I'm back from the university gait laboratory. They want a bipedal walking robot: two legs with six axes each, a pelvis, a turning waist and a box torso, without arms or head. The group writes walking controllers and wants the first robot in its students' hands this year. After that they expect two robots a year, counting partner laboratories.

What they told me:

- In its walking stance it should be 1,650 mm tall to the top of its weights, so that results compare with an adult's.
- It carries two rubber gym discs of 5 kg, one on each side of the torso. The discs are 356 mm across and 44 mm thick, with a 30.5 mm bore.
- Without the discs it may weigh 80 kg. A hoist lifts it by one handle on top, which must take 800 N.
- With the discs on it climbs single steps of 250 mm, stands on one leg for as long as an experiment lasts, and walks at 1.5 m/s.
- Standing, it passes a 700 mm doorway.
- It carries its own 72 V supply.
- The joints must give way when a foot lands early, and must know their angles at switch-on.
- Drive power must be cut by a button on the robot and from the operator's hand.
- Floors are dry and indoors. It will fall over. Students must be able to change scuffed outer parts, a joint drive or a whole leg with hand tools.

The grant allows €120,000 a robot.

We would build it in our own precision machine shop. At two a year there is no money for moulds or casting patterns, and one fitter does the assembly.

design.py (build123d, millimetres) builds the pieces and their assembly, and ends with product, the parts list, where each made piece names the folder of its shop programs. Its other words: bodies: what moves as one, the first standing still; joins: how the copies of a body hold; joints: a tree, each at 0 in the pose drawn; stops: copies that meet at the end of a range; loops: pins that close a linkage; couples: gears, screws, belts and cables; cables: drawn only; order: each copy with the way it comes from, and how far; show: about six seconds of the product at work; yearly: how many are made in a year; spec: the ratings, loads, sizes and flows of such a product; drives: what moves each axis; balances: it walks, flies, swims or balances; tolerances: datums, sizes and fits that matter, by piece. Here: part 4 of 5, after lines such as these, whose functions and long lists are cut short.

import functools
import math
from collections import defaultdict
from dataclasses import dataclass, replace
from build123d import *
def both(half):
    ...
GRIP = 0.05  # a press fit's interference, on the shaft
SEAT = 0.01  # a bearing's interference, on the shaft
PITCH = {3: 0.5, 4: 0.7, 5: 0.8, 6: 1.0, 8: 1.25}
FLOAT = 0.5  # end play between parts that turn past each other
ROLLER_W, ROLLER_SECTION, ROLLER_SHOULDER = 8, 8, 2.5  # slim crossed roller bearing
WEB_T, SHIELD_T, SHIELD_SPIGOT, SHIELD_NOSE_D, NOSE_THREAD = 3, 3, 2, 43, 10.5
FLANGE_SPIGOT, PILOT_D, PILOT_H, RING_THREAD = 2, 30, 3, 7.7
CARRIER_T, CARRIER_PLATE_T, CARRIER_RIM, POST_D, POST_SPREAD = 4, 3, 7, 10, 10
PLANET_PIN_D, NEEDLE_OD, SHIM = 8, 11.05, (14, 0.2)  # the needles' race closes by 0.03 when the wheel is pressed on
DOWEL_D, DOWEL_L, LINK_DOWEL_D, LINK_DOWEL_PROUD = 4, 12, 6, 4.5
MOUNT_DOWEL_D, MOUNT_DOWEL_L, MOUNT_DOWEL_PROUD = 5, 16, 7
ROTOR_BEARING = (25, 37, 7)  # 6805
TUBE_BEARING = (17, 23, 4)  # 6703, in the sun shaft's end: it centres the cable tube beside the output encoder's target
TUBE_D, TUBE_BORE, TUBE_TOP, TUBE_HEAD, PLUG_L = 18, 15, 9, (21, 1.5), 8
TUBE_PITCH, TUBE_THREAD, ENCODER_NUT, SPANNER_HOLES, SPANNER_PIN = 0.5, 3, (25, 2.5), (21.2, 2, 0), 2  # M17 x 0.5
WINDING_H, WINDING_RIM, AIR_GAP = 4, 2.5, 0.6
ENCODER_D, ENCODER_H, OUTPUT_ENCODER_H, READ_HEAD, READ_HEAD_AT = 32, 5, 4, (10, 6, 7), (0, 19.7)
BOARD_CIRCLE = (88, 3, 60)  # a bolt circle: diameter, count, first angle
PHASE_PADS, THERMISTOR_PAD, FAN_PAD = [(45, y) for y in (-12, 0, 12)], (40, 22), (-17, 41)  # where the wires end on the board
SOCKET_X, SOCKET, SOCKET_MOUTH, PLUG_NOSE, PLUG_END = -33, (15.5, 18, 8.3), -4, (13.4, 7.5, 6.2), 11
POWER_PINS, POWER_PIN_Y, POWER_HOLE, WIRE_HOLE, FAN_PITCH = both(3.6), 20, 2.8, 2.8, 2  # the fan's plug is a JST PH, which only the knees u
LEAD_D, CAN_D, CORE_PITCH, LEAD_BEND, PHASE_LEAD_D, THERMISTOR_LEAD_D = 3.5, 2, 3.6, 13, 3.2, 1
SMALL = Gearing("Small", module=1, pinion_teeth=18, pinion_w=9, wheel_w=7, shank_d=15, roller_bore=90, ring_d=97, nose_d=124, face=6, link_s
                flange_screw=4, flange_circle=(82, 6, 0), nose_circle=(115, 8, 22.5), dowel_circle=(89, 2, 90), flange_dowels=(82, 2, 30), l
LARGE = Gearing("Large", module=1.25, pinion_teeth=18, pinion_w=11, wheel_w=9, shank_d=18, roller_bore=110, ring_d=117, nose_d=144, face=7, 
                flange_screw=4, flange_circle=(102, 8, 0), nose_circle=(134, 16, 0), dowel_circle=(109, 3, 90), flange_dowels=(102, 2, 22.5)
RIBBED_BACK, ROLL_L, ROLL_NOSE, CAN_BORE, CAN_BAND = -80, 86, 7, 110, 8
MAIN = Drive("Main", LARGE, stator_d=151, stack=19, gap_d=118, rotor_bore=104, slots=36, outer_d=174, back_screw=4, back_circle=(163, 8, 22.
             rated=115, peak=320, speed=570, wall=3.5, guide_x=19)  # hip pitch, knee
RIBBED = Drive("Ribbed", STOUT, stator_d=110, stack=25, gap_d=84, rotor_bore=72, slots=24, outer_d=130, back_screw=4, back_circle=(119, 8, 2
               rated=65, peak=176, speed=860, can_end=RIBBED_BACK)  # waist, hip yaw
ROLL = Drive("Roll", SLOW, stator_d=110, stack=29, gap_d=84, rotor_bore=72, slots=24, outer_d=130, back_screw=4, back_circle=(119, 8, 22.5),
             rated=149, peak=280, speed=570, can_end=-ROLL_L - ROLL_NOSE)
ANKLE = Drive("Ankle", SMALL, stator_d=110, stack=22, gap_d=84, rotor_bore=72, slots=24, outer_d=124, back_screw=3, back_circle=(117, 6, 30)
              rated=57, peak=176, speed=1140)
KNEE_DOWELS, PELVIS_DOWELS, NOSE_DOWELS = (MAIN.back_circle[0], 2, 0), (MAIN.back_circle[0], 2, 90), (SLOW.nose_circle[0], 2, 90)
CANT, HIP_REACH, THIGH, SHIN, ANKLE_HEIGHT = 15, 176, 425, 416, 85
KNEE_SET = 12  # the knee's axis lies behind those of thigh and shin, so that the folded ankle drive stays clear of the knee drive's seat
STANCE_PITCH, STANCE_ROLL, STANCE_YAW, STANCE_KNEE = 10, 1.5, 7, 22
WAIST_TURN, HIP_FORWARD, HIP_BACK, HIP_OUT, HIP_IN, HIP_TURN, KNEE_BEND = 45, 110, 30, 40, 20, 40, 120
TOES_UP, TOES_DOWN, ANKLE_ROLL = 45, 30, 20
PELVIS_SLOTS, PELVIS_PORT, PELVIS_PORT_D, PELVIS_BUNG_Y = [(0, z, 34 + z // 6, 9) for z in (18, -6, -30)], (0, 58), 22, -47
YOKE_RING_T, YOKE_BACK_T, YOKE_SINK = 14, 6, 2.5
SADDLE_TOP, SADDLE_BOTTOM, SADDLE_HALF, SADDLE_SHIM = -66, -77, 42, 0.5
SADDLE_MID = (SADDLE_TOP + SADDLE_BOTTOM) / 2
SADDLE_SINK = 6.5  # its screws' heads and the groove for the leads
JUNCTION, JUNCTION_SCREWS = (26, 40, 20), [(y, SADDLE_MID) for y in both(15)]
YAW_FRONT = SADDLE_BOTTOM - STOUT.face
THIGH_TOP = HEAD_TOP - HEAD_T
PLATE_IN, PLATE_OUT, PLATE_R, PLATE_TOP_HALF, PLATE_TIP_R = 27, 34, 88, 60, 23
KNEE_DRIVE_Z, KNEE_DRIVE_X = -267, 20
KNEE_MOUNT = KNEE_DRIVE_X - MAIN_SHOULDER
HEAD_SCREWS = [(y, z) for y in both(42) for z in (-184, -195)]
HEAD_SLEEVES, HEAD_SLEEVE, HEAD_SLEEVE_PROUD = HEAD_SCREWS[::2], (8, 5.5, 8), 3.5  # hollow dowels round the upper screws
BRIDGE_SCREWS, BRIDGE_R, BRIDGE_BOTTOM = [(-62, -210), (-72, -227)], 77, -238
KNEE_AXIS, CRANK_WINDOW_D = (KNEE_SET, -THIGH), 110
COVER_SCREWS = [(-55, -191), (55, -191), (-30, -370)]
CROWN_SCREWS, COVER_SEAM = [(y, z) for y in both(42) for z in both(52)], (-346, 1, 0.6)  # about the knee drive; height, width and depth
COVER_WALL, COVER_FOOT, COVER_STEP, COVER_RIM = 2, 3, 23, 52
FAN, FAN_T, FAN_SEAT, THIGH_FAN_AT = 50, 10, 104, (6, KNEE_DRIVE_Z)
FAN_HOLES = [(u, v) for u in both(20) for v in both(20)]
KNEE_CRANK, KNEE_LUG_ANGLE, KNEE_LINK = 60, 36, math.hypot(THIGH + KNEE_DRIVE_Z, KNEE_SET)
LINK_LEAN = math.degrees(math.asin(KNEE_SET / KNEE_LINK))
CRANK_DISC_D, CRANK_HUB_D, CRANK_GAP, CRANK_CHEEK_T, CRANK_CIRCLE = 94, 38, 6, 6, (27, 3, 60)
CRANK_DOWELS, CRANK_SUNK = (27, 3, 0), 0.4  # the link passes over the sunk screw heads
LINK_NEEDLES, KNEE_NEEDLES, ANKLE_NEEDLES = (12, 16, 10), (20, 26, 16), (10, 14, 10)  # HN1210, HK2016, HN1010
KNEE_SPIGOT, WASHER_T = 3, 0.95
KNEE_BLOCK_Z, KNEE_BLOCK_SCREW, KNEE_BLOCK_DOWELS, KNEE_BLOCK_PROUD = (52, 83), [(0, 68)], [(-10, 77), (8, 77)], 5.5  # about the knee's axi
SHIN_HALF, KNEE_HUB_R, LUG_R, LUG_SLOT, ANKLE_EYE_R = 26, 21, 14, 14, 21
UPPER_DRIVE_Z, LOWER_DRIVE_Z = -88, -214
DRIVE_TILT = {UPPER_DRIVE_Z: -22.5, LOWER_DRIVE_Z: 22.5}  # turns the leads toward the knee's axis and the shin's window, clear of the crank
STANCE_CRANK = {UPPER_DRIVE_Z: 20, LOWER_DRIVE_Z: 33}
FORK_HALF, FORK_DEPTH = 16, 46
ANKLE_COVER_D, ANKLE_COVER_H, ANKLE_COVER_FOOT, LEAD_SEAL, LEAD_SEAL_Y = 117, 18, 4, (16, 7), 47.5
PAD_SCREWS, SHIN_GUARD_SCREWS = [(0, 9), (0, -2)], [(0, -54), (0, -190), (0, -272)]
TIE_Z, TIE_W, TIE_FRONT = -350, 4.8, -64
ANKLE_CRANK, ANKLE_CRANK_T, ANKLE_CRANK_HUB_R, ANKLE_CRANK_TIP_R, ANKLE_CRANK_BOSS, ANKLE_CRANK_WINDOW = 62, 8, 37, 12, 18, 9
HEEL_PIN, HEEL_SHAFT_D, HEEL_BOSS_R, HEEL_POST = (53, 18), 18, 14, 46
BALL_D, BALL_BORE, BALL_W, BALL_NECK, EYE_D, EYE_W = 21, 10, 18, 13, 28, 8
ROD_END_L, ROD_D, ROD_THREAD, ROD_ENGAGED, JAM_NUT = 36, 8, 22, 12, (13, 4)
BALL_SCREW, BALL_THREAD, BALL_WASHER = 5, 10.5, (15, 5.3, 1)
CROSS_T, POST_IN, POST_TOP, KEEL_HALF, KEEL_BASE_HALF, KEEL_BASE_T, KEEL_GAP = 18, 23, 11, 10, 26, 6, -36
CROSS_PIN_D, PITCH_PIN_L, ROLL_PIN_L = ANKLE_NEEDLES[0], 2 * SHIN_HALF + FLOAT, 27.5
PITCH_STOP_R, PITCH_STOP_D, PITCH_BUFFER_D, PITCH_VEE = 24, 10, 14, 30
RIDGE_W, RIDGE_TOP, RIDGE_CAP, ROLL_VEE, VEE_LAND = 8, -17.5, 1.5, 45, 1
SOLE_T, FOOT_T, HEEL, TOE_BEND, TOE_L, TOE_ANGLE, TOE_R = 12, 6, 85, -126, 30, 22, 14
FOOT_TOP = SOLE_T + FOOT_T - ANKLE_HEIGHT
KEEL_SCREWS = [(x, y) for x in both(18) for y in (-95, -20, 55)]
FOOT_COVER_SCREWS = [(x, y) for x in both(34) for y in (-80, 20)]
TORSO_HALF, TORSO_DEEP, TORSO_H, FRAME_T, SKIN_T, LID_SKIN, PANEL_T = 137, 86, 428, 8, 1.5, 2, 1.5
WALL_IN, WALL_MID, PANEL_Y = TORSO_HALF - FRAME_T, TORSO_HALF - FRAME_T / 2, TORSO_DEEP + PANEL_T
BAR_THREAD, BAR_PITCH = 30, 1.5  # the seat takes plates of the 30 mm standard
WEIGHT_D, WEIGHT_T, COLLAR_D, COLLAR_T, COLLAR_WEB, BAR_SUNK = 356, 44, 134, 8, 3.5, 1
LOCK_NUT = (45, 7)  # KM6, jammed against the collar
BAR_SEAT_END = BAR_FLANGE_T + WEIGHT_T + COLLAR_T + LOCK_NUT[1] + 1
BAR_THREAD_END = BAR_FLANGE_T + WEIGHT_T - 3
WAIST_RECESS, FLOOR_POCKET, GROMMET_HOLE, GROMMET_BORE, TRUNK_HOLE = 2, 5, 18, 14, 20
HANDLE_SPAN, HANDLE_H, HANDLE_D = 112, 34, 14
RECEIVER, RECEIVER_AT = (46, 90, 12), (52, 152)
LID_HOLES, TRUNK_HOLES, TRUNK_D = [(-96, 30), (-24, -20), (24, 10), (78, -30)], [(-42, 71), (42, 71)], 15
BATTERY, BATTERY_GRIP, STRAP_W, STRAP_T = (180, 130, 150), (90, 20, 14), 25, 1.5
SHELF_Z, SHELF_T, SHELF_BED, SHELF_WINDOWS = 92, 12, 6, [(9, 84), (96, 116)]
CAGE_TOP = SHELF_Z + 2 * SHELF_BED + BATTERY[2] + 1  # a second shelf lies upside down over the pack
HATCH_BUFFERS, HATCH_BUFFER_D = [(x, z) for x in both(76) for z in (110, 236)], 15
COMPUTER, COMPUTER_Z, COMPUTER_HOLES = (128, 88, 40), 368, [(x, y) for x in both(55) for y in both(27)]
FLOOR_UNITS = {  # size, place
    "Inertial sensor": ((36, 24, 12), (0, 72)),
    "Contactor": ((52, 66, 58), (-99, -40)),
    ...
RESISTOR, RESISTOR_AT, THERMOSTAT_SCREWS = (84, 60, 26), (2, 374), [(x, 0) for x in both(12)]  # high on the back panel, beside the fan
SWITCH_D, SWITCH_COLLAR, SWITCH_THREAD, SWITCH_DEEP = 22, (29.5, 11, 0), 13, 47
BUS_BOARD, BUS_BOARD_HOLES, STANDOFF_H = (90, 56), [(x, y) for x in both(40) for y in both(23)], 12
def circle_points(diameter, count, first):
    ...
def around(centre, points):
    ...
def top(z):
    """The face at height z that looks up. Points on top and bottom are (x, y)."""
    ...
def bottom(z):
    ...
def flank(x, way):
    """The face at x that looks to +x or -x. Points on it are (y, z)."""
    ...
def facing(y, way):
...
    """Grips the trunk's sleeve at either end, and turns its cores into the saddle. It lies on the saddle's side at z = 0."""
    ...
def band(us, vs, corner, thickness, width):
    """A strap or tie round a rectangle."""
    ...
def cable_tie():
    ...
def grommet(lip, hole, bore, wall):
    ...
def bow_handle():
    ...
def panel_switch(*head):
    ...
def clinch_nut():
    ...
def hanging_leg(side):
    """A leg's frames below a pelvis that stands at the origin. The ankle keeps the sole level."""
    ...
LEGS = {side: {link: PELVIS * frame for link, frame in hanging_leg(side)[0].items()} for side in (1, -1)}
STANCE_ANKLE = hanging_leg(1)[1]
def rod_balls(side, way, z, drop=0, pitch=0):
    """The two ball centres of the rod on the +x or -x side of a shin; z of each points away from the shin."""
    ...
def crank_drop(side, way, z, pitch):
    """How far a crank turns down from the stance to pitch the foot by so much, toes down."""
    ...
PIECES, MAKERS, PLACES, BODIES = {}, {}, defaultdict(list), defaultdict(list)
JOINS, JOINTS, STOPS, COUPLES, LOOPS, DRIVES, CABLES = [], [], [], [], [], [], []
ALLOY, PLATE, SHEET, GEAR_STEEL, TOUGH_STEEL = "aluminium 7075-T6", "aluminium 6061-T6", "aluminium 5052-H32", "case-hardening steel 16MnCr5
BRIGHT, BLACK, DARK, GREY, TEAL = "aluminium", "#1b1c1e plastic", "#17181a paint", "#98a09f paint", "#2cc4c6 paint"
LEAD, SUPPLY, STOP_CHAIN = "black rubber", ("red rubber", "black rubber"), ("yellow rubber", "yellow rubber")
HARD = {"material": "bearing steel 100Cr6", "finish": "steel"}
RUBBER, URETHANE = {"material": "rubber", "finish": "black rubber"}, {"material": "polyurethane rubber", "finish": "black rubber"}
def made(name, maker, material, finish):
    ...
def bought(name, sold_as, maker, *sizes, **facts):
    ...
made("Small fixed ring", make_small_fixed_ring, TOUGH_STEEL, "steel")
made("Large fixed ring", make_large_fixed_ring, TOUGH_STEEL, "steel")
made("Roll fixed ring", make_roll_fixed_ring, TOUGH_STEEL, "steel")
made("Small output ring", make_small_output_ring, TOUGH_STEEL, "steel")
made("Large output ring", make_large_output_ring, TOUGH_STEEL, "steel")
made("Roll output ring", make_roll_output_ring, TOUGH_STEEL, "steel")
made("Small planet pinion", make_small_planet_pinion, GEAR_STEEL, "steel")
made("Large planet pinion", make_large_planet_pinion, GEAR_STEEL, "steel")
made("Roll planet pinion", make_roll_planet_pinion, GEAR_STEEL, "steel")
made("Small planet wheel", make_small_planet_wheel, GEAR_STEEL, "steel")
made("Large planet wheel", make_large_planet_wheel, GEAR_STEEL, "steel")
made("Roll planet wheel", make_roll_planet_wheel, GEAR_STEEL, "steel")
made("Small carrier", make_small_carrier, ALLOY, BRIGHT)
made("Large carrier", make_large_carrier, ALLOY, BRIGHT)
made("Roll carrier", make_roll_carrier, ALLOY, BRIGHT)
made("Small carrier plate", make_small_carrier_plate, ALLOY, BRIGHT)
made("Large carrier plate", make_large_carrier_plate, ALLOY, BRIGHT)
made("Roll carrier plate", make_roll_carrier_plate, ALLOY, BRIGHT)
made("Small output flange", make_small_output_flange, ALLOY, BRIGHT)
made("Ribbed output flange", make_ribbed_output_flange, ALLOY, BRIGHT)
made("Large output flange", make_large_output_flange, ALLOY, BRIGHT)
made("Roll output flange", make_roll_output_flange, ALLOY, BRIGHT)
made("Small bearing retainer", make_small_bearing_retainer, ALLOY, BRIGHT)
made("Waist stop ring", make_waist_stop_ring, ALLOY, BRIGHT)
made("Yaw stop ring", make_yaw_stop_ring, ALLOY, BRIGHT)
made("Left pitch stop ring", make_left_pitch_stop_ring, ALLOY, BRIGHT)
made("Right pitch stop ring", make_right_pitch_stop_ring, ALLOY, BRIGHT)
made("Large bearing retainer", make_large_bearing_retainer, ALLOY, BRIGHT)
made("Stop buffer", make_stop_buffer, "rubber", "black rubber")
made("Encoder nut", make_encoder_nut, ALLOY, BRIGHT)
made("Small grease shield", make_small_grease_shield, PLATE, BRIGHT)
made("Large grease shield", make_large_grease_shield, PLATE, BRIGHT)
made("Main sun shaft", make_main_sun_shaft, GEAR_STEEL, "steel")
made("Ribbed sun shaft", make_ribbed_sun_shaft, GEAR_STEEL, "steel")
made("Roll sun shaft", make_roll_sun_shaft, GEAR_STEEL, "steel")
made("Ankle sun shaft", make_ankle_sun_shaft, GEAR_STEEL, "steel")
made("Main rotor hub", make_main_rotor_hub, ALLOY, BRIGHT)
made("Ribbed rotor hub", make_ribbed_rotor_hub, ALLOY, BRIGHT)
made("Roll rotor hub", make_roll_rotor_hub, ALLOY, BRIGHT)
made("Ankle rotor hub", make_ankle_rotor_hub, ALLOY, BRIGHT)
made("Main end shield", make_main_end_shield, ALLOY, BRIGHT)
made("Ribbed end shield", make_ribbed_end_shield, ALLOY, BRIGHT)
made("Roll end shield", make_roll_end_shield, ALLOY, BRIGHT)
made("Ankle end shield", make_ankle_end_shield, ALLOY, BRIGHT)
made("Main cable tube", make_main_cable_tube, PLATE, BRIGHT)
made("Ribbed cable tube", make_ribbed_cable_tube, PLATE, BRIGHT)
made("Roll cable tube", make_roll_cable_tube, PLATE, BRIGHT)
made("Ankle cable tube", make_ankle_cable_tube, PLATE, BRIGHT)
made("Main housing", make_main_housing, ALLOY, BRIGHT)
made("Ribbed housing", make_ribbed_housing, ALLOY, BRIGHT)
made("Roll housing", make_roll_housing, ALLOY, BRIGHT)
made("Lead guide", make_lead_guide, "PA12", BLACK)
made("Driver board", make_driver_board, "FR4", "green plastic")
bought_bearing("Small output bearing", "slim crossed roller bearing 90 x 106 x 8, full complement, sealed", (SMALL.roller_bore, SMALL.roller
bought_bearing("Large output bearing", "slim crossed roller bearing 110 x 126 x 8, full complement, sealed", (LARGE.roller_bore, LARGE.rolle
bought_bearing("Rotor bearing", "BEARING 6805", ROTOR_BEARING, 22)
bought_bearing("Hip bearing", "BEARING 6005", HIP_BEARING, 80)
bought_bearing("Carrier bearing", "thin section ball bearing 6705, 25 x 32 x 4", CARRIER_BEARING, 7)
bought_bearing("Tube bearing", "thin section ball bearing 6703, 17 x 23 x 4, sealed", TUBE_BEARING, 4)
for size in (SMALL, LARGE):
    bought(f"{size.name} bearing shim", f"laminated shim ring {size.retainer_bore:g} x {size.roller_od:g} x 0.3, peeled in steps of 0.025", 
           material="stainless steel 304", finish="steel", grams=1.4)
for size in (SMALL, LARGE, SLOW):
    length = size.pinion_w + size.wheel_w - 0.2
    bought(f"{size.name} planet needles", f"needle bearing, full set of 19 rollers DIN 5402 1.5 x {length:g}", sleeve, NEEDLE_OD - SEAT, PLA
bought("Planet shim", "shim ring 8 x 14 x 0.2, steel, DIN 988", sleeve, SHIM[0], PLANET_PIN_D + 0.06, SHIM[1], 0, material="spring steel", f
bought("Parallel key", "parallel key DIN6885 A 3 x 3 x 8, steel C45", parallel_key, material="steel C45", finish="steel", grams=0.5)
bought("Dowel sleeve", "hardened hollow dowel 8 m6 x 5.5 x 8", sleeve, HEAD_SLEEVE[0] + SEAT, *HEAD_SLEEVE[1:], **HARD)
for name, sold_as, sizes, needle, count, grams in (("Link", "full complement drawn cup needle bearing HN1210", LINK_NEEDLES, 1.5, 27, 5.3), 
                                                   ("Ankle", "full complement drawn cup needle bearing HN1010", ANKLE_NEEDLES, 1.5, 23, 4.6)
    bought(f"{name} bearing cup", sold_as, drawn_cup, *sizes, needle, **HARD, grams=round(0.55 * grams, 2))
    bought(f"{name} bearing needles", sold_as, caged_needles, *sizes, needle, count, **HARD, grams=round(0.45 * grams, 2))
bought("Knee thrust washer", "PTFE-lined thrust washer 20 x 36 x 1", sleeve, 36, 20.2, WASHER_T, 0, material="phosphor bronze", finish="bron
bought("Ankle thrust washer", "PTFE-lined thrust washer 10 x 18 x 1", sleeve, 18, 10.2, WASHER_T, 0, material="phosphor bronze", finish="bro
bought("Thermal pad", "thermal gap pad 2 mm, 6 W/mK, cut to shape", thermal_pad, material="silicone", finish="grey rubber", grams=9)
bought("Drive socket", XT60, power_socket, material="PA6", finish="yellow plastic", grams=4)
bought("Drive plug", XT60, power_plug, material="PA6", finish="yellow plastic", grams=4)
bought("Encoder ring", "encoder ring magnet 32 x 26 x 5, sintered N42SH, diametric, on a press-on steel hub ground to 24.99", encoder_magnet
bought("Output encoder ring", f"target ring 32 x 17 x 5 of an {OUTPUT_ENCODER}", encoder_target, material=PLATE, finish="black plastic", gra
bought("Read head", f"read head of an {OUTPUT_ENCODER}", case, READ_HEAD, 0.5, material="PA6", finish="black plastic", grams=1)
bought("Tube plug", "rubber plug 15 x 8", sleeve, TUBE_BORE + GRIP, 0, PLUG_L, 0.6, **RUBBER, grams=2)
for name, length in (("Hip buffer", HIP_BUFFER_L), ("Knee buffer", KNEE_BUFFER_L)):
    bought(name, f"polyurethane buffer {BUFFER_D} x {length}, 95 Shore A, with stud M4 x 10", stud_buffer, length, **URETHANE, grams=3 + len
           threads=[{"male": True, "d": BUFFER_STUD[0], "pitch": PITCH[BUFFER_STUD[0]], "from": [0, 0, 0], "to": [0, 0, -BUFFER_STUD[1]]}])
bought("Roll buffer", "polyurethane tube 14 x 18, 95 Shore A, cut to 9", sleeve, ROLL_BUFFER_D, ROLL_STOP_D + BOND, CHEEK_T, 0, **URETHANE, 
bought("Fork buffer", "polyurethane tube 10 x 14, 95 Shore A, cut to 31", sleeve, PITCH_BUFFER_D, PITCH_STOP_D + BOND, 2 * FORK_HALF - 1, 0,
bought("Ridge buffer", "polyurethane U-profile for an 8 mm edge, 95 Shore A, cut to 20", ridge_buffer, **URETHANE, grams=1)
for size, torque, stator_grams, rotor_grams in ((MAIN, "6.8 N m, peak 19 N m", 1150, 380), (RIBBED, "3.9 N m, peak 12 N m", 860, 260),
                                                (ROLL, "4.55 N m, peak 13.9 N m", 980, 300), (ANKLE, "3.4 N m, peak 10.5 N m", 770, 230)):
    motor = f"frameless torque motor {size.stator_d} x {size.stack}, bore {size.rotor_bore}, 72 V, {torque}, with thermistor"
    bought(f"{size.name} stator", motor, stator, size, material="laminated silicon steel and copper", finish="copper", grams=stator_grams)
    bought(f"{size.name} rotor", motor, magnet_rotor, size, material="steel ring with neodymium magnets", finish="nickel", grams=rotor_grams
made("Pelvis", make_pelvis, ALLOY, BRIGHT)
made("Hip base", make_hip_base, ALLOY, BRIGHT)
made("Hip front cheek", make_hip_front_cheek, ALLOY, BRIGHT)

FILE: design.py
made("Hip rear cheek", make_hip_rear_cheek, ALLOY, BRIGHT)
made("Yoke back", make_yoke_back, ALLOY, BRIGHT)
made("Saddle", make_saddle, ALLOY, BRIGHT)
made("Saddle shim", make_saddle_shim, "stainless steel 304", "steel")
made("Thigh head", make_thigh_head, ALLOY, BRIGHT)
made("Left outer plate", make_left_outer_plate, ALLOY, BRIGHT)
made("Right outer plate", make_right_outer_plate, ALLOY, BRIGHT)
made("Left inner plate", make_left_inner_plate, ALLOY, BRIGHT)
made("Right inner plate", make_right_inner_plate, ALLOY, BRIGHT)
made("Thigh bridge", make_thigh_bridge, ALLOY, BRIGHT)
made("Knee stop block", make_knee_stop_block, ALLOY, BRIGHT)
made("Knee crank", make_knee_crank, ALLOY, BRIGHT)
made("Knee crank cheek", make_knee_crank_cheek, ALLOY, BRIGHT)
made("Knee link", make_knee_link, ALLOY, BRIGHT)
made("Left shin", make_left_shin, ALLOY, BRIGHT)
made("Right shin", make_right_shin, ALLOY, BRIGHT)
made("Ankle crank", make_ankle_crank, ALLOY, BRIGHT)
made("Foot keel", make_foot_keel, ALLOY, BRIGHT)
made("Yoke ring", make_yoke_ring, ALLOY, DARK)
made("Stub bar", make_stub_bar, ALLOY, DARK)
made("Knee shaft", make_knee_shaft, GEAR_STEEL, "steel")
made("Ankle cross", make_ankle_cross, TOUGH_STEEL, "zinc steel")
made("Heel shaft", make_heel_shaft, TOUGH_STEEL, "zinc steel")
made("Crank stud", make_crank_stud, TOUGH_STEEL, "zinc steel")
made("Long rod", make_long_rod, TOUGH_STEEL, "zinc steel")
made("Short rod", make_short_rod, TOUGH_STEEL, "zinc steel")
made("Pitch guard", make_pitch_guard, "PA12", BLACK)
made("Hip cap", make_hip_cap, "PA12", BLACK)
made("Left outer cover", make_left_outer_cover, "PA12", BLACK)
made("Right outer cover", make_right_outer_cover, "PA12", BLACK)
made("Left inner cover", make_left_inner_cover, "PA12", BLACK)
made("Right inner cover", make_right_inner_cover, "PA12", BLACK)
made("Shin guard", make_shin_guard, "PA12", BLACK)
made("Knee pad", make_knee_pad, "PA12", BLACK)
made("Ankle cover", make_ankle_cover, "PA12", BLACK)
made("Foot cover", make_foot_cover, "PA12", BLACK)
made("Chest band", make_chest_band, "PA12", BLACK)
made("Corner bumper", make_corner_bumper, "PA12", BLACK)
made("Back rail", make_back_rail, "PA12", BLACK)
made("Foot plate", make_foot_plate, SHEET, TEAL)
made("Sole", make_sole, "rubber NR", "black rubber")
made("Torso floor", make_torso_floor, PLATE, BRIGHT)
made("Torso lid", make_torso_lid, PLATE, BRIGHT)
made("Torso wall", make_torso_wall, PLATE, BRIGHT)
made("Battery shelf", make_battery_shelf, PLATE, BRIGHT)
made("Collar", make_collar, PLATE, BRIGHT)
made("Front panel", make_front_panel, SHEET, GREY)
made("Back panel", make_back_panel, SHEET, GREY)
made("Hatch", make_hatch, SHEET, "#7f8787 paint")
made("Bus board", make_bus_board, "FR4", "green plastic")
PIECES["Stub bar"]["threads"] = [{"male": True, "d": BAR_THREAD, "pitch": BAR_PITCH, "from": [0, 0, BAR_SEAT_END], "to": [0, 0, BAR_THREAD_END]}]
PIECES["Encoder nut"]["threads"] = [{"male": False, "d": TUBE_BEARING[0], "pitch": TUBE_PITCH, "from": [0, 0, 0], "to": [0, 0, ENCODER_NUT[1]]}]
for size in (MAIN, RIBBED, ROLL, ANKLE):
    PIECES[f"{size.name} cable tube"]["threads"] = [{"male": True, "d": TUBE_BEARING[0], "pitch": TUBE_PITCH, "from": [0, 0, size.tube_end], "to": [0, 0, size.tube_end + TUBE_THREAD]}]
PIECES["Collar"]["threads"] = [{"male": False, "d": BAR_THREAD, "pitch": BAR_PITCH, "from": [0, 0, 0], "to": [0, 0, COLLAR_T]}]


def tapped(points, size, start, end):
    return [{"male": False, "d": size, "pitch": PITCH[size], "from": [x, y, start], "to": [x, y, end]} for x, y in points]


def bought_unit(name, sold_as, size, holes, grams, finish="black plastic"):
    bought(name, sold_as, case, size, 3, holes, material="ABS", finish=finish, grams=grams, threads=tapped(holes, 3, 0, 7.5))


for name, length, ends in (("Ankle pitch pin", PITCH_PIN_L, 2), ("Ankle roll pin", ROLL_PIN_L, 1)):  # a roll pin's thread is for drawing it out
    bought(name, f"case-hardened and ground raceway pin 10 h5 x {length:g}, 60 HRC, tapped M5", raceway_pin, length, ends, **HARD,
           threads=(tapped([(0, 0)], BALL_SCREW, length, length - BALL_THREAD) + tapped([(0, 0)], BALL_SCREW, 0, BALL_THREAD))[:ends])
ROD_END = "female rod end M8, bore 10, wide ball for 28 degrees of tilt, 10 kN"
bought("Rod end", ROD_END, rod_end, material="steel C45", finish="zinc steel", grams=34, threads=tapped([(0, 0)], ROD_D, -ROD_END_L, 16 - ROD_END_L))
bought("Rod end ball", ROD_END, rod_end_ball, **HARD, grams=25)
bought("Ball washer", "large washer ISO7093 M5, 15 x 1", sleeve, *BALL_WASHER, 0, material="steel C45", finish="zinc steel", grams=1.2)
bought("Jam nut", "ISO4035 M8", hexagon, *JAM_NUT, ROD_D)
bought("Lock nut", "slotted lock nut KM6, M30 x 1.5", lock_nut, material="steel C45", finish="blackened steel", grams=43,
       threads=[{"male": False, "d": BAR_THREAD, "pitch": BAR_PITCH, "from": [0, 0, 0], "to": [0, 0, LOCK_NUT[1]]}])
bought("Cable tie", "cable tie 4.8 x 300", cable_tie, material="PA6", finish="white plastic", grams=2, flexible=True)
bought("Fan", "fan 50 x 50 x 10, 12 V 1.2 W, with M3 inserts", fan, material="PBT-GF30", finish="black plastic", grams=18, threads=tapped(FAN_HOLES, 3, 0, FAN_T))
bought("Trunk elbow", "split flange elbow with strain relief for a 15 mm cable sleeve", junction, material="PA6", finish="black plastic", grams=14)
bought("Weight plate", "rubber bumper weight plate 5 kg, 356 x 44, bore 30.5", sleeve, WEIGHT_D, BAR_THREAD + 0.5, WEIGHT_T, 3, material="rubber", finish="#3d3c3b rubber", grams=5000)
bought("Handle", "bow handle, 112 centres, M6", bow_handle, material=PLATE, finish=DARK, grams=62, threads=tapped([(0, y) for y in both(HANDLE_SPAN / 2)], 6, 0, 15))
bought("Trunk grommet", "rubber grommet 15 x 20 for an 8 mm wall", grommet, 24, TRUNK_HOLE, TRUNK_D + 0.4, FRAME_T, **RUBBER, grams=2)
bought("Waist grommet", "rubber grommet 14 x 18 for a 3 mm wall", grommet, 21, GROMMET_HOLE, GROMMET_BORE, FRAME_T - FLOOR_POCKET, **RUBBER, grams=1)
bought("Small grommet", "rubber grommet 7 x 10 for a 2 mm wall", grommet, 12, 10, 7, LID_SKIN, **RUBBER, grams=1)
bought("Yoke grommet", "rubber grommet 14 x 18 for a 3 mm wall", grommet, 21, GROMMET_HOLE, GROMMET_BORE, 3, **RUBBER, grams=1)
bought("Blind grommet", "blind rubber grommet 18 for a 3 mm wall", grommet, 21, GROMMET_HOLE, 0, 3, **RUBBER, grams=2)
bought("Double seal", "slit rubber cable insert 16 x 16 x 7, for four cores of 3.5 and one of 2", lead_seal, 2, **RUBBER, grams=2)
bought("Lead seal", "slit rubber cable insert 16 x 16 x 7, for two cores of 3.5 and one of 2", lead_seal, 1, **RUBBER, grams=2)
bought("Blind seal", "blind rubber cable insert 16 x 16 x 7", lead_seal, 0, **RUBBER, grams=2)
bought("Pelvis bung", "rubber plug 22 x 8", sleeve, PELVIS_PORT_D + GRIP, 0, PLUG_L, 0.6, **RUBBER, grams=4)
bought("Hatch buffer", "self-adhesive rubber buffer 15 x 23", sleeve, HATCH_BUFFER_D, 0, PANEL_Y - BATTERY[1] / 2 + 0.5, 1, **RUBBER, grams=5)
PACK = "lithium-ion pack 20S3P of tabless 21700 cells, 72 V 12 Ah, 180 A lasting, 360 A for 3 s, with grip, protection board, thermistor, a separate 3 A logic outlet and keyed anti-spark plug QS10 with signal contacts"
bought("Battery", PACK, battery, material="ABS", finish="#24467c plastic", grams=4700)
bought("Battery plug", PACK, battery_plug, material="PA6", finish="black plastic", grams=70)
bought("Battery strap", "hook-and-loop strap 25 x 700", band, both(BATTERY[1] / 2), (SHELF_Z, CAGE_TOP), 0, STRAP_T, STRAP_W, material="fabric", finish="black fabric", grams=15)
BUSH = [{"male": True, "d": SWITCH_D, "pitch": 1.5, "from": [0, 0, -0.5], "to": [0, 0, -SWITCH_THREAD]}]
bought("Stop button", "one-piece emergency stop button 22 mm, mushroom 40, 2 NC, 24 V 3 A", panel_switch, (40, 39, 20), (18, 20, 11), material="PA6", finish="red plastic", grams=55, threads=BUSH)
bought("Key switch", "one-piece key switch 22 mm, maintained, 1 NO, 24 V 3 A", panel_switch, (18, 16, 11), material="PA6", finish="black plastic", grams=40, threads=BUSH)
bought("Switch nut", "plastic switch nut M22 x 1.5", hexagon, 27, 6, SWITCH_D, material="PA6", finish="black plastic", grams=2,
       threads=[{"male": False, "d": SWITCH_D, "pitch": 1.5, "from": [0, 0, 0], "to": [0, 0, 6]}])
bought("Clinch nut", "CLINCH M3", clinch_nut)
bought("Standoff", "hexagon standoff M3 x 12, female", hexagon, 5.5, STANDOFF_H, 3, material="brass C360", finish="nickel", grams=2, threads=tapped([(0, 0)], 3, 0, STANDOFF_H))
bought_unit("Computer", "embedded computer with real-time Ethernet and radio, 12 V 65 W", COMPUTER, COMPUTER_HOLES, 480)
bought_unit("Stop receiver", "wireless emergency stop set: 12 V receiver, 3 A contact that opens on command and when the link is lost, and hand-held transmitter", RECEIVER, feet(RECEIVER), 60)
bought("Brake resistor", "aluminium-housed brake resistor 2 ohm, 150 W, 10 kJ pulse", brake_resistor, material=PLATE, finish=BRIGHT, grams=250,
       threads=tapped(feet(RESISTOR), 3, 0, 7.5) + tapped(THERMOSTAT_SCREWS, 3, RESISTOR[2], RESISTOR[2] - 7.5))
bought("Thermostat", "bimetal disc thermostat, 90 C, opens when hot, 10 A", thermostat, material="phenolic", finish="black plastic", grams=6)
DISTRIBUTOR = "two-pole distribution block 250 A with 13 fuses 125 V DC 60 A, one slow fuse 125 V DC 15 A, CAN terminals and cable clamps"
for name, sold_as, grams, finish in (("Inertial sensor", "inertial measurement unit, 9 axes, USB 5 V", 18, "black plastic"), ("Contactor", "DC contactor 120 V 250 A with precharge, coil 12 V 4 W", 380, "black plastic"),
                                     ("Fuse", "fuse holder with fuse 125 V DC 175 A and logic fuse 3 A", 90, "black plastic"), ("Converter", "DC-DC converter 72 V to 12 V 100 W, with enable input", 160, BRIGHT),
                                     ("Distributor", DISTRIBUTOR, 260, "grey plastic"), ("Brake chopper", "brake chopper, switches on at 87 V, 50 A, fed by the bus that it guards", 70, "black plastic")):
    bought_unit(name, sold_as, FLOOR_UNITS[name][0], feet(FLOOR_UNITS[name][0]), grams, finish)


# ================================================================ putting it together
UP, DOWN, OUT, IN, BACK, FRONT = (0, 0, 1), (0, 0, -1), (1, 0, 0), (-1, 0, 0), (0, 1, 0), (0, -1, 0)


def point(frame, *xyz):
    return [round(v, 4) for v in (frame * Pos(*xyz)).position]


def direction(frame, way):
    return [round(v, 7) for v in (frame * Pos(*way)).position - frame.position]


def copy_of(piece, body, place):
    PLACES[piece].append(place)
    name = f"{piece}-{len(PLACES[piece])}"
    BODIES[body].append(name)
    return name


def copies(piece):
    shape = MAKERS[piece]()
    return [place * shape for place in PLACES[piece]]


def join(one, other, how="press"):
    JOINS.append([one, other, how])


def hinge(name, on, moves, frame, axis=UP, **more):
    JOINTS.append({"name": name, "type": "hinge", "on": on, "moves": moves, "at": point(frame, 0, 0, 0), "axis": direction(frame, axis), **more})


def stop(joint, at, one, other):
    STOPS.append({"joint": joint, "at": round(at, 1), "between": [one, other]})


def course(body, frame, *stations, side=1):
    """A cable's way over one body: points of a frame, each with the cable's direction. side = -1 mirrors them."""
    return [[body, point(frame, side * x, y, z), *[direction(frame, tuple(Vector(side * u, v, w).normalized())) for u, v, w in ways]] for (x, y, z), *ways in stations]


def cable(diameter, finish, through):
    CABLES.append({"d": diameter, "finish": finish, "through": through})


def twin(diameter, finishes, apart, through):
    """Two cores side by side; apart is the way from the middle to one of them."""
    for sign, finish in zip((-1, 1), finishes):
        cable(diameter, finish, [[body, [round(v + sign * shift, 4) for v, shift in zip(place, apart)], way] for body, place, way in through])


def strand(stations, along=0, beside=0, side=1):
    """One core's way in a bundle. Each station ends with the way across the bundle; the core lies so far along that, and so far square to it."""
    return [[body, [round(v, 4) for v in Vector(place) + Vector(cross) * along + Vector(way).cross(Vector(cross)) * beside * side], way] for body, place, way, cross in stations]

def drive_lead(*stretches, side=1, order=1):
    """A drive's own two cores of 5.3 mm2 (AWG 10) in thin ETFE for 200 C, which bear 60 A in a bundle. Each stretch is stations, and the cores' places there.
    The first core is plus; a mirrored side or order = -1 makes it minus."""
    for k, finish in enumerate(SUPPLY[::side * order]):
        cable(LEAD_D, finish, [station for stations, *places in stretches for station in strand(stations, *places[k], side=side)])


def abreast(stations, half=POWER_PINS[1], beside=0):
    return stations, (half, beside), (-half, beside)


def bus_lead(through):
    cable(CAN_D, "grey rubber", through)


class Bench:
    """A group of pieces that is built aside, step by step."""

    def __init__(self, name):
        self.name, self.steps = name, []

    def step(self, names, frame, way, travel):
        first = not any("put" in step for step in self.steps)
        self.steps.append({"put": names} if first else {"put": names, "from": direction(frame, way), "travel": travel})

    def fit(self, piece, body, place, way=UP, travel=100):
        return self.fit_all(piece, body, [place], way, travel)[0]

    def fit_all(self, piece, body, places, way=UP, travel=100):
        names = [copy_of(piece, body, place) for place in places]
        self.step(names, places[0], way, travel)
        return names

    def fit_each(self, piece, body, places):
        return [self.fit(piece, body, place) for place in places]

    def screws(self, standard, size, length, body, frame, face, points):
        kind = {"ISO4762": "Cap screw", "ISO7380": "Button screw", "ISO10642": "Countersunk screw"}[standard]
        piece = bought(f"{kind} M{size}x{length}", f"{standard} M{size}x{length}", screw, standard, size, length, finish="blackened steel" if size == 3 else "zinc steel")
        return self.fit_all(piece, body, [frame * face(*p) for p in points], UP, length + 4)

    def pins(self, diameter, length, body, frame, face, points, into, pull=False):
        """Hardened dowels that end at the face, pressed into a piece. pull: tapped, so that they can be drawn out again."""
        if pull:
            piece = bought(f"Pull dowel {diameter}x{length:g}", f"hardened tapped dowel pin ISO 8735 {diameter} m6 x {length:g}", pull_dowel, diameter, length, **HARD)
        else:
            piece = bought(f"Dowel {diameter}x{length:g}", f"hardened dowel pin ISO 8734 {diameter} m6 x {length:g}", sleeve, diameter + SEAT, 0, length, **HARD)
        for pin in self.fit_all(piece, body, [frame * face(*p) * Pos(0, 0, -length) for p in points], UP, length + 30):
            join(pin, into)

    def bearing(self, name, place, shaft_body, housing_body, way=UP, travel=80):
        rings = [copy_of(f"{name} inner ring", shaft_body, place), copy_of(f"{name} outer ring", housing_body, place)]
        self.step(rings, place, way, travel)
        return rings

    def needles(self, name, body, housing, places):
        for place in places:
            cup = copy_of(f"{name} bearing cup", body, place)
            self.step([cup, copy_of(f"{name} bearing needles", body, place)], place, UP, 100)
            join(cup, housing)

    def take(self, group, frame=Location(), way=UP, travel=120):
        self.steps.append({"group": group.name, "steps": group.steps})
        self.step([f"@{group.name}"], frame, way, travel)


def build_carrier(g, name, at, sense, turn, output, output_ring, fixed_ring):
    """Three stepped planets on needles, between two plates."""
    body, bench = f"{name} carrier", Bench(f"{name} planet set")
    cage = bench.fit(f"{g.name} carrier", body, at)
    inner, outer = bench.bearing("Carrier bearing", at * Pos(0, 0, g.carrier_front - CARRIER_T), output, body, DOWN)
    join(outer, cage)
    centres, planets = circle_points(*g.pin_circle), []
    bench.pins(PLANET_PIN_D, g.carrier_front - g.web_back, body, at, bottom(g.web_back), centres, cage)
    bench.pins(DOWEL_D, DOWEL_L, body, at, bottom(g.web_back), circle_points(*g.post_dowels), cage)
    bench.fit_all("Planet shim", body, [at * bottom(g.carrier_front - CARRIER_T)(*p) for p in centres])
    for k, centre in enumerate(centres, 1):
        planet, place, jig = f"{name} planet {k}", at * Pos(*centre) * Rot(0, 0, turn * g.planet_ratio), Bench(f"{name} stepped planet {k}")
        pinion = jig.fit(f"{g.name} planet pinion", planet, place)
        wheel = jig.fit(f"{g.name} planet wheel", planet, place, DOWN)
        jig.fit(f"{g.name} planet needles", planet, place * Pos(0, 0, g.planet_back + 0.1), DOWN)
        bench.take(jig, at, DOWN)
        join(pinion, wheel)  # timed in a jig and pressed with retaining compound
        hinge(planet, body, planet, place * Pos(0, 0, g.planet_step), (0, 0, sense))
        COUPLES.append({"follows": planet, "drive": name, "ratio": g.planet_ratio, "between": [pinion, output_ring] if sense > 0 else [wheel, fixed_ring], "planet": True})
        planets.append((pinion, wheel))
    bench.fit_all("Planet shim", body, [at * Pos(*p, g.web_front) for p in centres], DOWN)
    bench.fit(f"{g.name} carrier plate", body, at, DOWN)
    bench.screws("ISO10642", 3, 8, body, at, bottom(g.web_back), circle_points(*g.post_screws))
    return bench, inner, planets[0][1]


def build_reducer(bench, housing, d, name, at, case, output, span, turn, sense, retainer):
    """From the housing's front. Returns the flange, the fixed ring and a planet's wheel."""
    g, out = d.gear, at * Rot(0, 0, turn)
    bench.pins(DOWEL_D, g.wheel_w + WEB_T, case, at, top(g.planet_step - FLOAT), circle_points(*g.dowel_circle), housing)
    fixed = bench.fit(f"{g.name} fixed ring", case, at)
    join(fixed, housing)

    head = Bench(f"{name} output")
    ring = head.fit(f"{g.name} output ring", output, out)
    join(head.bearing(f"{'Large' if g is LARGE else 'Small'} output bearing", at * Pos(0, 0, -ROLLER_W), output, case)[0], ring)
    planet_set, carrier_ring, wheel = build_carrier(g, name, at * Rot(0, 0, turn * g.carrier_ratio), sense, turn, output, ring, fixed)
    bench.take(planet_set, at)
    bench.take(head, at)

    if d is ROLL:
        bench.pins(MOUNT_DOWEL_D, MOUNT_DOWEL_L, case, at, top(MOUNT_DOWEL_PROUD), circle_points(*NOSE_DOWELS), housing)
    if d is not ROLL:
        bench.fit(f"{g.name} bearing shim", case, at)
    clamp, buffers = bench.fit(retainer, case, at), []
    if d is RIBBED:
        for (height, screws), length in zip(stop_ring_screws(), (14, 20)):
            bench.screws("ISO10642", 4, length, case, at, top(height), screws)
        buffers = bench.fit_all("Stop buffer", case, [at * place for place in arc_buffers((max(span) - min(span)) / 2)], DOWN)
    else:
        standard, length, height = {ROLL: ("ISO7380", 12, YOKE_RING_T - ROLL_NOSE - YOKE_SINK), ANKLE: ("ISO7380", 10, g.retainer_t), MAIN: ("ISO10642", 14, g.retainer_t)}[d]
        bench.screws(standard, 4, length, case, at, top(height), circle_points(*g.nose_circle))

    spool = Bench(f"{name} flange")
    flange = spool.fit(f"{(d if d is RIBBED else g).name} output flange", output, out)
    tube = spool.fit(f"{d.name} cable tube", output, at, UP, 120)
    join(tube, flange)
    if d is not RIBBED:  # no lead goes through
        join(spool.fit("Tube plug", output, at * Pos(0, 0, TUBE_TOP - PLUG_L)), tube)
    bench.take(spool, at)
    bench.screws("ISO4762", g.flange_screw, 10, output, out, top(1.5), circle_points(*g.flange_circle))
    bench.pins(g.flange_screw, DOWEL_L, output, out, top(DOWEL_L / 2 - FLANGE_SPIGOT), circle_points(*g.flange_dowels), flange)
    bench.pins(LINK_DOWEL_D, DOWEL_L, output, out, top(g.face + LINK_DOWEL_PROUD), circle_points(*g.link_dowels), flange)
    join(carrier_ring, flange)
    for buffer in buffers:
        join(buffer, clamp)
    for buffer, end in zip(buffers, sorted(span)[::sense]):
        stop(name, end, flange, buffer)
    return flange, fixed, wheel


def build_motor(bench, housing, d, name, at, case, turn):
    """From the housing's back. Returns the stator, the magnets, the sun and the end shield."""
    g, rotor = d.gear, f"{name} rotor"
    join(bench.fit(f"{'Large' if g is LARGE else 'Small'} grease shield", case, at * Pos(0, 0, g.web_back), DOWN), housing, "glue")
    coils = bench.fit(f"{d.name} stator", case, at, DOWN)
    join(coils, housing, "glue")
    spindle, spun = Bench(f"{name} spindle"), at * Rot(0, 0, turn * g.ratio)
    sun = spindle.fit(f"{d.name} sun shaft", rotor, spun)
    spindle.fit("Parallel key", rotor, spun * key_seat(g).location)
    hub = spindle.fit(f"{d.name} rotor hub", rotor, spun, DOWN)
    magnets = spindle.fit(f"{d.name} rotor", rotor, at, DOWN)
    front = spindle.bearing("Rotor bearing", at * Pos(0, 0, g.hub_back - ROTOR_BEARING[2]), rotor, case, DOWN)
    shield = spindle.fit(f"{d.name} end shield", case, at, DOWN)
    rear = spindle.bearing("Rotor bearing", at * Pos(0, 0, d.shield_back), rotor, case, DOWN)
    join(spindle.fit("Encoder ring", rotor, at * Pos(0, 0, d.shaft_end), DOWN), sun)
    join(hub, sun)
    join(magnets, hub, "glue")
    for inner, outer in (front, rear):
        join(inner, sun)
        join(outer, shield)
    bench.take(spindle, at, DOWN)
    return coils, magnets, sun, shield


def build_drive(bench, housing, d, name, at, case, output, span, retainer, plug, turn=0, carried=False):
    """Fills a housing. case and output are the two bodies, turn is the output's angle; plug: its cores leave toward +y or -y; carried: the housing is the one that the joint moves."""
    g, rotor, sense = d.gear, f"{name} rotor", -1 if carried else 1
    hinge(name, *((output, case) if carried else (case, output)), at * Pos(0, 0, -ROLLER_W / 2), range=[round(v, 1) for v in sorted(span)])
    hinge(rotor, case, rotor, at * Pos(0, 0, d.back), (0, 0, sense))
    hinge(f"{name} carrier", output, f"{name} carrier", at * Pos(0, 0, g.carrier_front - CARRIER_T / 2), (0, 0, sense))
    flange, fixed, wheel = build_reducer(bench, housing, d, name, at, case, output, span, turn, sense, retainer)
    coils, magnets, sun, shield = build_motor(bench, housing, d, name, at, case, turn)

    bench.bearing("Tube bearing", at * Pos(0, 0, d.shaft_end), output, rotor, DOWN)
    for piece in ("Output encoder ring", "Encoder nut"):
        bench.fit(piece, output, at * Pos(0, 0, d.tube_end), DOWN)
    join(bench.fit("Thermal pad", case, at * bottom(d.shield_back)(0, 0)), shield, "glue")
    join(bench.fit("Lead guide", case, at * Pos(d.guide_x, 0, d.shield_back), DOWN), shield, "glue")
    board = bench.fit("Driver board", case, at * bottom(d.board)(0, 0))
    bench.screws("ISO7380", 3, 6, case, at, bottom(d.board_top), circle_points(*BOARD_CIRCLE))
    parts = at * bottom(d.board_top)(0, 0)
    join(bench.fit("Read head", case, parts * Pos(*READ_HEAD_AT)), board, "solder")
    connector = [copy_of(piece, case, parts * Pos(SOCKET_X, 0) * Rot(0, 0, 90 + 90 * plug)) for piece in ("Drive socket", "Drive plug")]
    bench.step(connector, parts, UP, 100)
    join(connector[0], board, "solder")

    def from_winding(x, y):
        """Straight back through the end shield, outside the rotor; in the large drives from there over the board's edge."""
        start = (x + d.guide_x, -y, d.stack_back - WINDING_H), DOWN
        if d.guide_x:
            return course(case, at, start, ((x + d.guide_x, -y, d.shield_back), DOWN), ((x, -y, d.board_top), (-0.37, 0, 0.93)))
        return course(case, at, start, ((x, -y, d.board), DOWN))

    for pad in PHASE_PADS:
        cable(PHASE_LEAD_D, LEAD, from_winding(*pad))
    twin(THERMISTOR_LEAD_D, 2 * ["white rubber"], direction(at, (0, 1.8, 0)), from_winding(*THERMISTOR_PAD))

    COUPLES.append({"follows": f"{name} carrier", "drive": name, "ratio": g.carrier_ratio - 1, "between": [wheel, fixed], "planet": True})
    COUPLES.append({"follows": rotor, "drive": name, "ratio": g.ratio, "between": [sun, wheel], "planet": True})
    DRIVES.append({"joint": name, "by": [coils, magnets], "rated": d.rated, "peak": d.peak, "speed": d.speed, "brake": False})


def build_foot(side, hand):
    at, foot, cross, bench = LEGS[side]["foot"], f"{hand} foot", f"{hand} cross", Bench(f"{hand} foot")
    plate = bench.fit("Foot plate", foot, at)
    keel = bench.fit("Foot keel", foot, at)
    bench.screws("ISO10642", 5, 12, foot, at, bottom(FOOT_TOP - FOOT_T), KEEL_SCREWS)
    join(bench.fit("Sole", foot, at, DOWN), plate, "glue")
    bench.fit("Foot cover", foot, at, UP, 120)
    bench.screws("ISO4762", 3, 8, foot, at, top(FOOT_TOP + COVER_FOOT), FOOT_COVER_SCREWS)
    join(bench.fit("Heel shaft", foot, at * flank(0, 1)(*HEEL_PIN)), keel)
    ridge = bench.fit("Ridge buffer", foot, at * Pos(0, 0, RIDGE_TOP))
    join(ridge, keel, "glue")
    bench.needles("Ankle", foot, keel, [at * facing(way * POST_IN, way)(0, 0) for way in (1, -1)])
    at = LEGS[side]["cross"]
    spider = bench.fit("Ankle cross", cross, at)
    for way in (1, -1):
        bench.fit("Ankle thrust washer", cross, at * facing(way * (POST_IN - 1), way)(0, 0), (0, -way, 0))
        join(bench.fit("Ankle roll pin", cross, at * facing(way * (POST_IN + ANKLE_NEEDLES[2] - ROLL_PIN_L), way)(0, 0)), spider)
    roll = hanging_leg(side)[2]
    hinge(f"{hand} ankle pitch", f"{hand} shin", cross, at, OUT, range=[round(v - STANCE_ANKLE, 1) for v in (-TOES_UP, TOES_DOWN)])
    hinge(f"{hand} ankle roll", cross, foot, at, BACK, range=[round(v - roll, 1) for v in both(ANKLE_ROLL)])
    for end in both(ANKLE_ROLL):
        stop(f"{hand} ankle roll", end - roll, spider, ridge)
    return bench, spider


def build_rod(bench, piece, name, crank, foot, upper, lower):
    rod, along = Bench(name), upper.position - lower.position
    frame = Plane((upper.position + lower.position) / 2, Plane(upper).z_dir.cross(along), along).location
    rod.fit(piece, name, frame)
    for turn, ball, body in ((0, upper, crank), (180, lower, foot)):
        eye = frame * Rot(0, turn, 0) * Pos(0, 0, along.length / 2)
        rod.fit("Jam nut", name, eye * Pos(0, 0, -ROD_END_L - JAM_NUT[1]))
        rod.step([copy_of("Rod end", name, eye), copy_of("Rod end ball", body, ball)], eye, UP, 40)
    bench.take(rod, upper)
    for ball, body in ((upper, crank), (lower, foot)):
        bench.fit("Ball washer", body, ball * Pos(0, 0, BALL_W / 2))
        bench.screws("ISO7380", BALL_SCREW, 10, body, ball, top(BALL_W / 2 + BALL_WASHER[2]), [(0, 0)])
    # A rod end turns all round on its journal; lean is only what the crank can ask of it
    JOINTS.append({"name": name, "type": "ball", "on": crank, "moves": name, "at": point(upper, 0, 0, 0), "axis": direction(frame, UP), "range": {"tilt": [-28, 28], "lean": [-60, 60], "turn": [-10, 10]}})
    LOOPS.append({"between": [name, foot], "type": "ball", "at": point(lower, 0, 0, 0), "axis": direction(lower, UP)})


def build_shin(side, hand):
    at, shin, link, bench = LEGS[side]["shin"], f"{hand} shin", f"{hand} knee link", Bench(f"{hand} lower leg")
    frame = bench.fit(f"{hand.capitalize()} shin", shin, at)
    rods = (("upper", -side, UPPER_DRIVE_Z, "Long rod"), ("lower", side, LOWER_DRIVE_Z, "Short rod"))
    for level, way, z, _ in rods:
        drive, crank, turn = at * ankle_drive(way, z), f"{hand} {level} crank", way * (STANCE_CRANK[z] - DRIVE_TILT[z])
        span = [way * crank_drop(side, way, z, pitch - STANCE_ANKLE) for pitch in (-TOES_UP, TOES_DOWN)]
        build_drive(bench, frame, ANKLE, f"{hand} {level} ankle drive", drive, shin, crank, span, "Small bearing retainer", way, turn)
        bench.screws("ISO4762", 3, 10, shin, drive, bottom(ANKLE.shield_back), circle_points(*ANKLE.back_circle)[::2])
        lid = Bench(f"{hand} {level} ankle cover")
        cover = lid.fit("Ankle cover", shin, drive)
        for y, piece in zip(both(-way * LEAD_SEAL_Y), ("Double seal", "Lead seal") if level == "upper" else ("Lead seal", "Blind seal")):
            join(lid.fit(piece, shin, drive * Pos(SOCKET_X, y, ANKLE.shield_back) * Rot(180, 0, 0), DOWN), cover, "glue")
        bench.take(lid, drive, DOWN)
        bench.screws("ISO4762", 3, 16, shin, drive, bottom(ANKLE.shield_back - ANKLE_COVER_FOOT), circle_points(*ANKLE.back_circle)[1::2])
        flange, arm = drive * Pos(0, 0, SMALL.face) * Rot(0, 0, 180 + turn), Bench(crank)
        join(arm.fit("Ankle crank", crank, flange), arm.fit("Crank stud", crank, flange * Pos(ANKLE_CRANK, 0, 0), DOWN))
        bench.take(arm, flange)
        bench.screws("ISO10642", SMALL.link_screw, 14, crank, flange, top(ANKLE_CRANK_T), circle_points(*SMALL.link_circle))
    for joint, x, place in (("Knee", SHIN_HALF - KNEE_NEEDLES[2] - FLOAT, (KNEE_SET, 0)), ("Ankle", FORK_HALF, (0, -SHIN))):
        bench.needles(joint, shin, frame, [at * flank(way * x, way)(*place) for way in (1, -1)])

    buffer = bench.fit("Fork buffer", shin, at * flank(0.5 - FORK_HALF, 1)(*PITCH_STOP[0]), OUT)
    bench.pins(PITCH_STOP_D, 2 * SHIN_HALF - 2, shin, at, flank(SHIN_HALF - 1, 1), PITCH_STOP, frame)
    foot, spider = build_foot(side, hand)
    bench.take(foot, at, DOWN)
    for way in (1, -1):
        bench.fit("Ankle thrust washer", f"{hand} cross", LEGS[side]["cross"] * flank(way * (FORK_HALF - 1), way)(0, 0), IN, 200)
    bench.fit("Ankle pitch pin", f"{hand} cross", at * flank(-PITCH_PIN_L / 2, 1)(0, -SHIN))
    for way in (1, -1):
        bench.fit("Ball washer", f"{hand} cross", at * flank(way * PITCH_PIN_L / 2, way)(0, -SHIN))
        bench.screws("ISO7380", BALL_SCREW, 10, f"{hand} cross", at, flank(way * (PITCH_PIN_L / 2 + BALL_WASHER[2]), way), [(0, -SHIN)])
    for end in (-TOES_UP, TOES_DOWN):
        stop(f"{hand} ankle pitch", end - STANCE_ANKLE, spider, buffer)
    for level, way, z, piece in rods:
        build_rod(bench, piece, f"{hand} {level} rod", f"{hand} {level} crank", f"{hand} foot", *rod_balls(side, way, z))

    eye, arm = at * Pos(0, *KNEE_PIN) * Rot(LINK_LEAN - STANCE_KNEE, 0, 0) * Rot(0, -90, 0), Bench(link)
    bar = arm.fit("Knee link", link, eye)
    arm.needles("Link", link, bar, [eye * Pos(x, 0, -LINK_NEEDLES[2] / 2) for x in (0, KNEE_LINK)])
    bench.take(arm, eye, OUT)
    bench.pins(LINK_NEEDLES[0], 2 * SHIN_HALF - 2, shin, at, flank(SHIN_HALF - 1, 1), [KNEE_PIN], frame)
    LOOPS.append({"between": [link, shin], "at": point(eye, 0, 0, 0), "axis": direction(at, OUT)})
    bench.fit("Knee shaft", f"{hand} thigh", at * flank(0, 1)(KNEE_SET, 0))
    bench.fit_each("Knee thrust washer", f"{hand} thigh", [at * flank(way * (PLATE_IN - WASHER_T), way)(KNEE_SET, 0) for way in (1, -1)])

    for piece, screws in (("Knee pad", PAD_SCREWS), ("Shin guard", SHIN_GUARD_SCREWS)):
        bench.fit(piece, shin, at, FRONT)
        for x, z in screws:
            bench.screws("ISO4762", 3, 10, shin, at, facing(guard_seat(z) - 5, -1), [(x, z)])
    tie = copy_of("Cable tie", shin, at * Pos(0, 0, TIE_Z))
    bench.steps.append({"put": [tie], "in_place": "tied"})
    join(tie, frame, "tie")
    return bench, frame


def build_thigh(side, hand):
    at, yoke, Hand = LEGS[side]["thigh"], LEGS[side]["yoke"], hand.capitalize()
    thigh, crank, bench, outward, inward = f"{hand} thigh", f"{hand} knee crank", Bench(f"{hand} leg"), (side, 0, 0), (-side, 0, 0)
    drive = at * Pos(0, 0, YAW_FRONT) * Rot(0, 0, 90 - 90 * side)
    span = [v - side * STANCE_YAW for v in both(HIP_TURN)]
    build_drive(bench, bench.fit("Ribbed housing", thigh, drive), RIBBED, f"{hand} hip yaw", drive, thigh, f"{hand} yoke", span, "Yaw stop ring", -side, -side * STANCE_YAW, carried=True)
    head = bench.fit("Thigh head", thigh, at, DOWN)
    bench.screws("ISO10642", 4, 35, thigh, at, bottom(THIGH_TOP), circle_points(*RIBBED.back_circle))
    for way in (1, -1):
        for dowel in bench.fit_all("Dowel sleeve", thigh, [at * flank(way * (PLATE_IN + HEAD_SLEEVE_PROUD - HEAD_SLEEVE[2]), way)(*p) for p in HEAD_SLEEVES]):
            join(dowel, head)
    saddle = bench.fit("Saddle", f"{hand} yoke", yoke)
    bench.screws("ISO4762", SMALL.link_screw, 12, f"{hand} yoke", yoke, top(SADDLE_TOP - SADDLE_SINK), circle_points(*SMALL.link_circle))
    bench.fit("Trunk elbow", f"{hand} yoke", yoke * Rot(0, 0, 90 - 90 * side) * flank(SADDLE_HALF, 1)(0, SADDLE_MID))
    bench.screws("ISO4762", 3, 10, f"{hand} yoke", yoke, flank(side * (SADDLE_HALF + 4), side), JUNCTION_SCREWS)

    def plate_screws(way):
        bench.screws("ISO4762", 5, 20, thigh, at, flank(way * PLATE_OUT, way), HEAD_SCREWS)
        bench.screws("ISO4762", 4, 16, thigh, at, flank(way * PLATE_OUT, way), BRIDGE_SCREWS + around(KNEE_AXIS, KNEE_BLOCK_SCREW))

    plate = bench.fit(f"{Hand} outer plate", thigh, at, outward)
    bench.pins(MOUNT_DOWEL_D, MOUNT_DOWEL_L, thigh, at, flank(side * (KNEE_MOUNT + MOUNT_DOWEL_PROUD), side), around((0, KNEE_DRIVE_Z), circle_points(*KNEE_DOWELS)), plate)
    bench.fit("Thigh bridge", thigh, at, inward)
    bumper, pivot = Bench(f"{hand} knee stop"), at * Pos(0, *KNEE_AXIS)
    stop_block = bumper.fit("Knee stop block", thigh, pivot)
    for way in (1, -1):
        bumper.pins(MOUNT_DOWEL_D, DOWEL_L, thigh, pivot, flank(way * (PLATE_IN + KNEE_BLOCK_PROUD), way), KNEE_BLOCK_DOWELS, stop_block)
    buffers = [bumper.fit_all("Knee buffer", thigh, [pivot * place for place in pair])[0] for pair in knee_buffers()]
    bench.take(bumper, at, inward)
    plate_screws(side)
    drive, knee, span = at * knee_drive(side), Bench(f"{hand} knee drive"), [-STANCE_KNEE, KNEE_BEND - STANCE_KNEE]
    turn = -side * (90 + KNEE_LUG_ANGLE + STANCE_KNEE)
    build_drive(knee, knee.fit("Main housing", thigh, drive), MAIN, f"{hand} knee", drive, thigh, crank, [-side * v for v in span], "Large bearing retainer", -side, turn)
    middle = drive * Pos(0, 0, KNEE_DRIVE_X) * Rot(0, 0, turn)
    bench.take(knee, at, outward)
    bench.screws("ISO4762", 4, 45, thigh, at, flank(side * (KNEE_DRIVE_X - MAIN.shield_back), side), KNEE_MOUNT_SCREWS)
    arm = bench.fit("Knee crank", crank, middle)
    bench.screws("ISO10642", LARGE.link_screw, 14, crank, middle, top(-CRANK_GAP - CRANK_SUNK), circle_points(*LARGE.link_circle))

    hinge(f"{hand} knee pivot", thigh, f"{hand} shin", pivot, OUT, range=span)
    hinge(f"{hand} knee link", crank, f"{hand} knee link", middle * Pos(KNEE_CRANK, 0, 0))
    lower_leg, shin = build_shin(side, hand)
    bench.take(lower_leg, at, inward, 160)
    for end, buffer in zip(span, buffers):
        stop(f"{hand} knee pivot", end, shin, buffer)
    bench.pins(LINK_NEEDLES[0], 2 * (CRANK_GAP + CRANK_CHEEK_T), crank, middle, top(CRANK_GAP + CRANK_CHEEK_T), [(KNEE_CRANK, 0)], arm)
    bench.pins(LINK_DOWEL_D, DOWEL_L, crank, middle, top(CRANK_GAP + CRANK_CHEEK_T), circle_points(*CRANK_DOWELS), arm)
    bench.fit("Knee crank cheek", crank, middle)
    bench.screws("ISO4762", 5, 16, crank, middle, top(CRANK_GAP + CRANK_CHEEK_T), circle_points(*CRANK_CIRCLE))
    bench.fit(f"{Hand} inner plate", thigh, at, inward)
    plate_screws(-side)
    for way in (1, -1):
        bench.screws("ISO10642", 5, 12, thigh, at, flank(way * PLATE_OUT, way), [KNEE_AXIS])

    cover = Bench(f"{hand} outer cover")
    cover.fit(f"{Hand} outer cover", thigh, at)
    cover.fit("Fan", thigh, at * flank(side * FAN_SEAT, -side)(*THIGH_FAN_AT))
    cover.screws("ISO7380", 3, 12, thigh, at, flank(side * (FAN_SEAT + 3), side), around(THIGH_FAN_AT, FAN_HOLES))
    bench.take(cover, at, outward)
    bench.fit(f"{Hand} inner cover", thigh, at, inward)
    for way in (1, -1):
        bench.screws("ISO4762", 3, 8, thigh, at, flank(way * (PLATE_OUT + COVER_FOOT), way), COVER_SCREWS)
    bench.screws("ISO4762", 3, 8, thigh, at, flank(side * (CROWN_SEAT + COVER_FOOT), side), around((0, KNEE_DRIVE_Z), CROWN_SCREWS))
    return bench, saddle
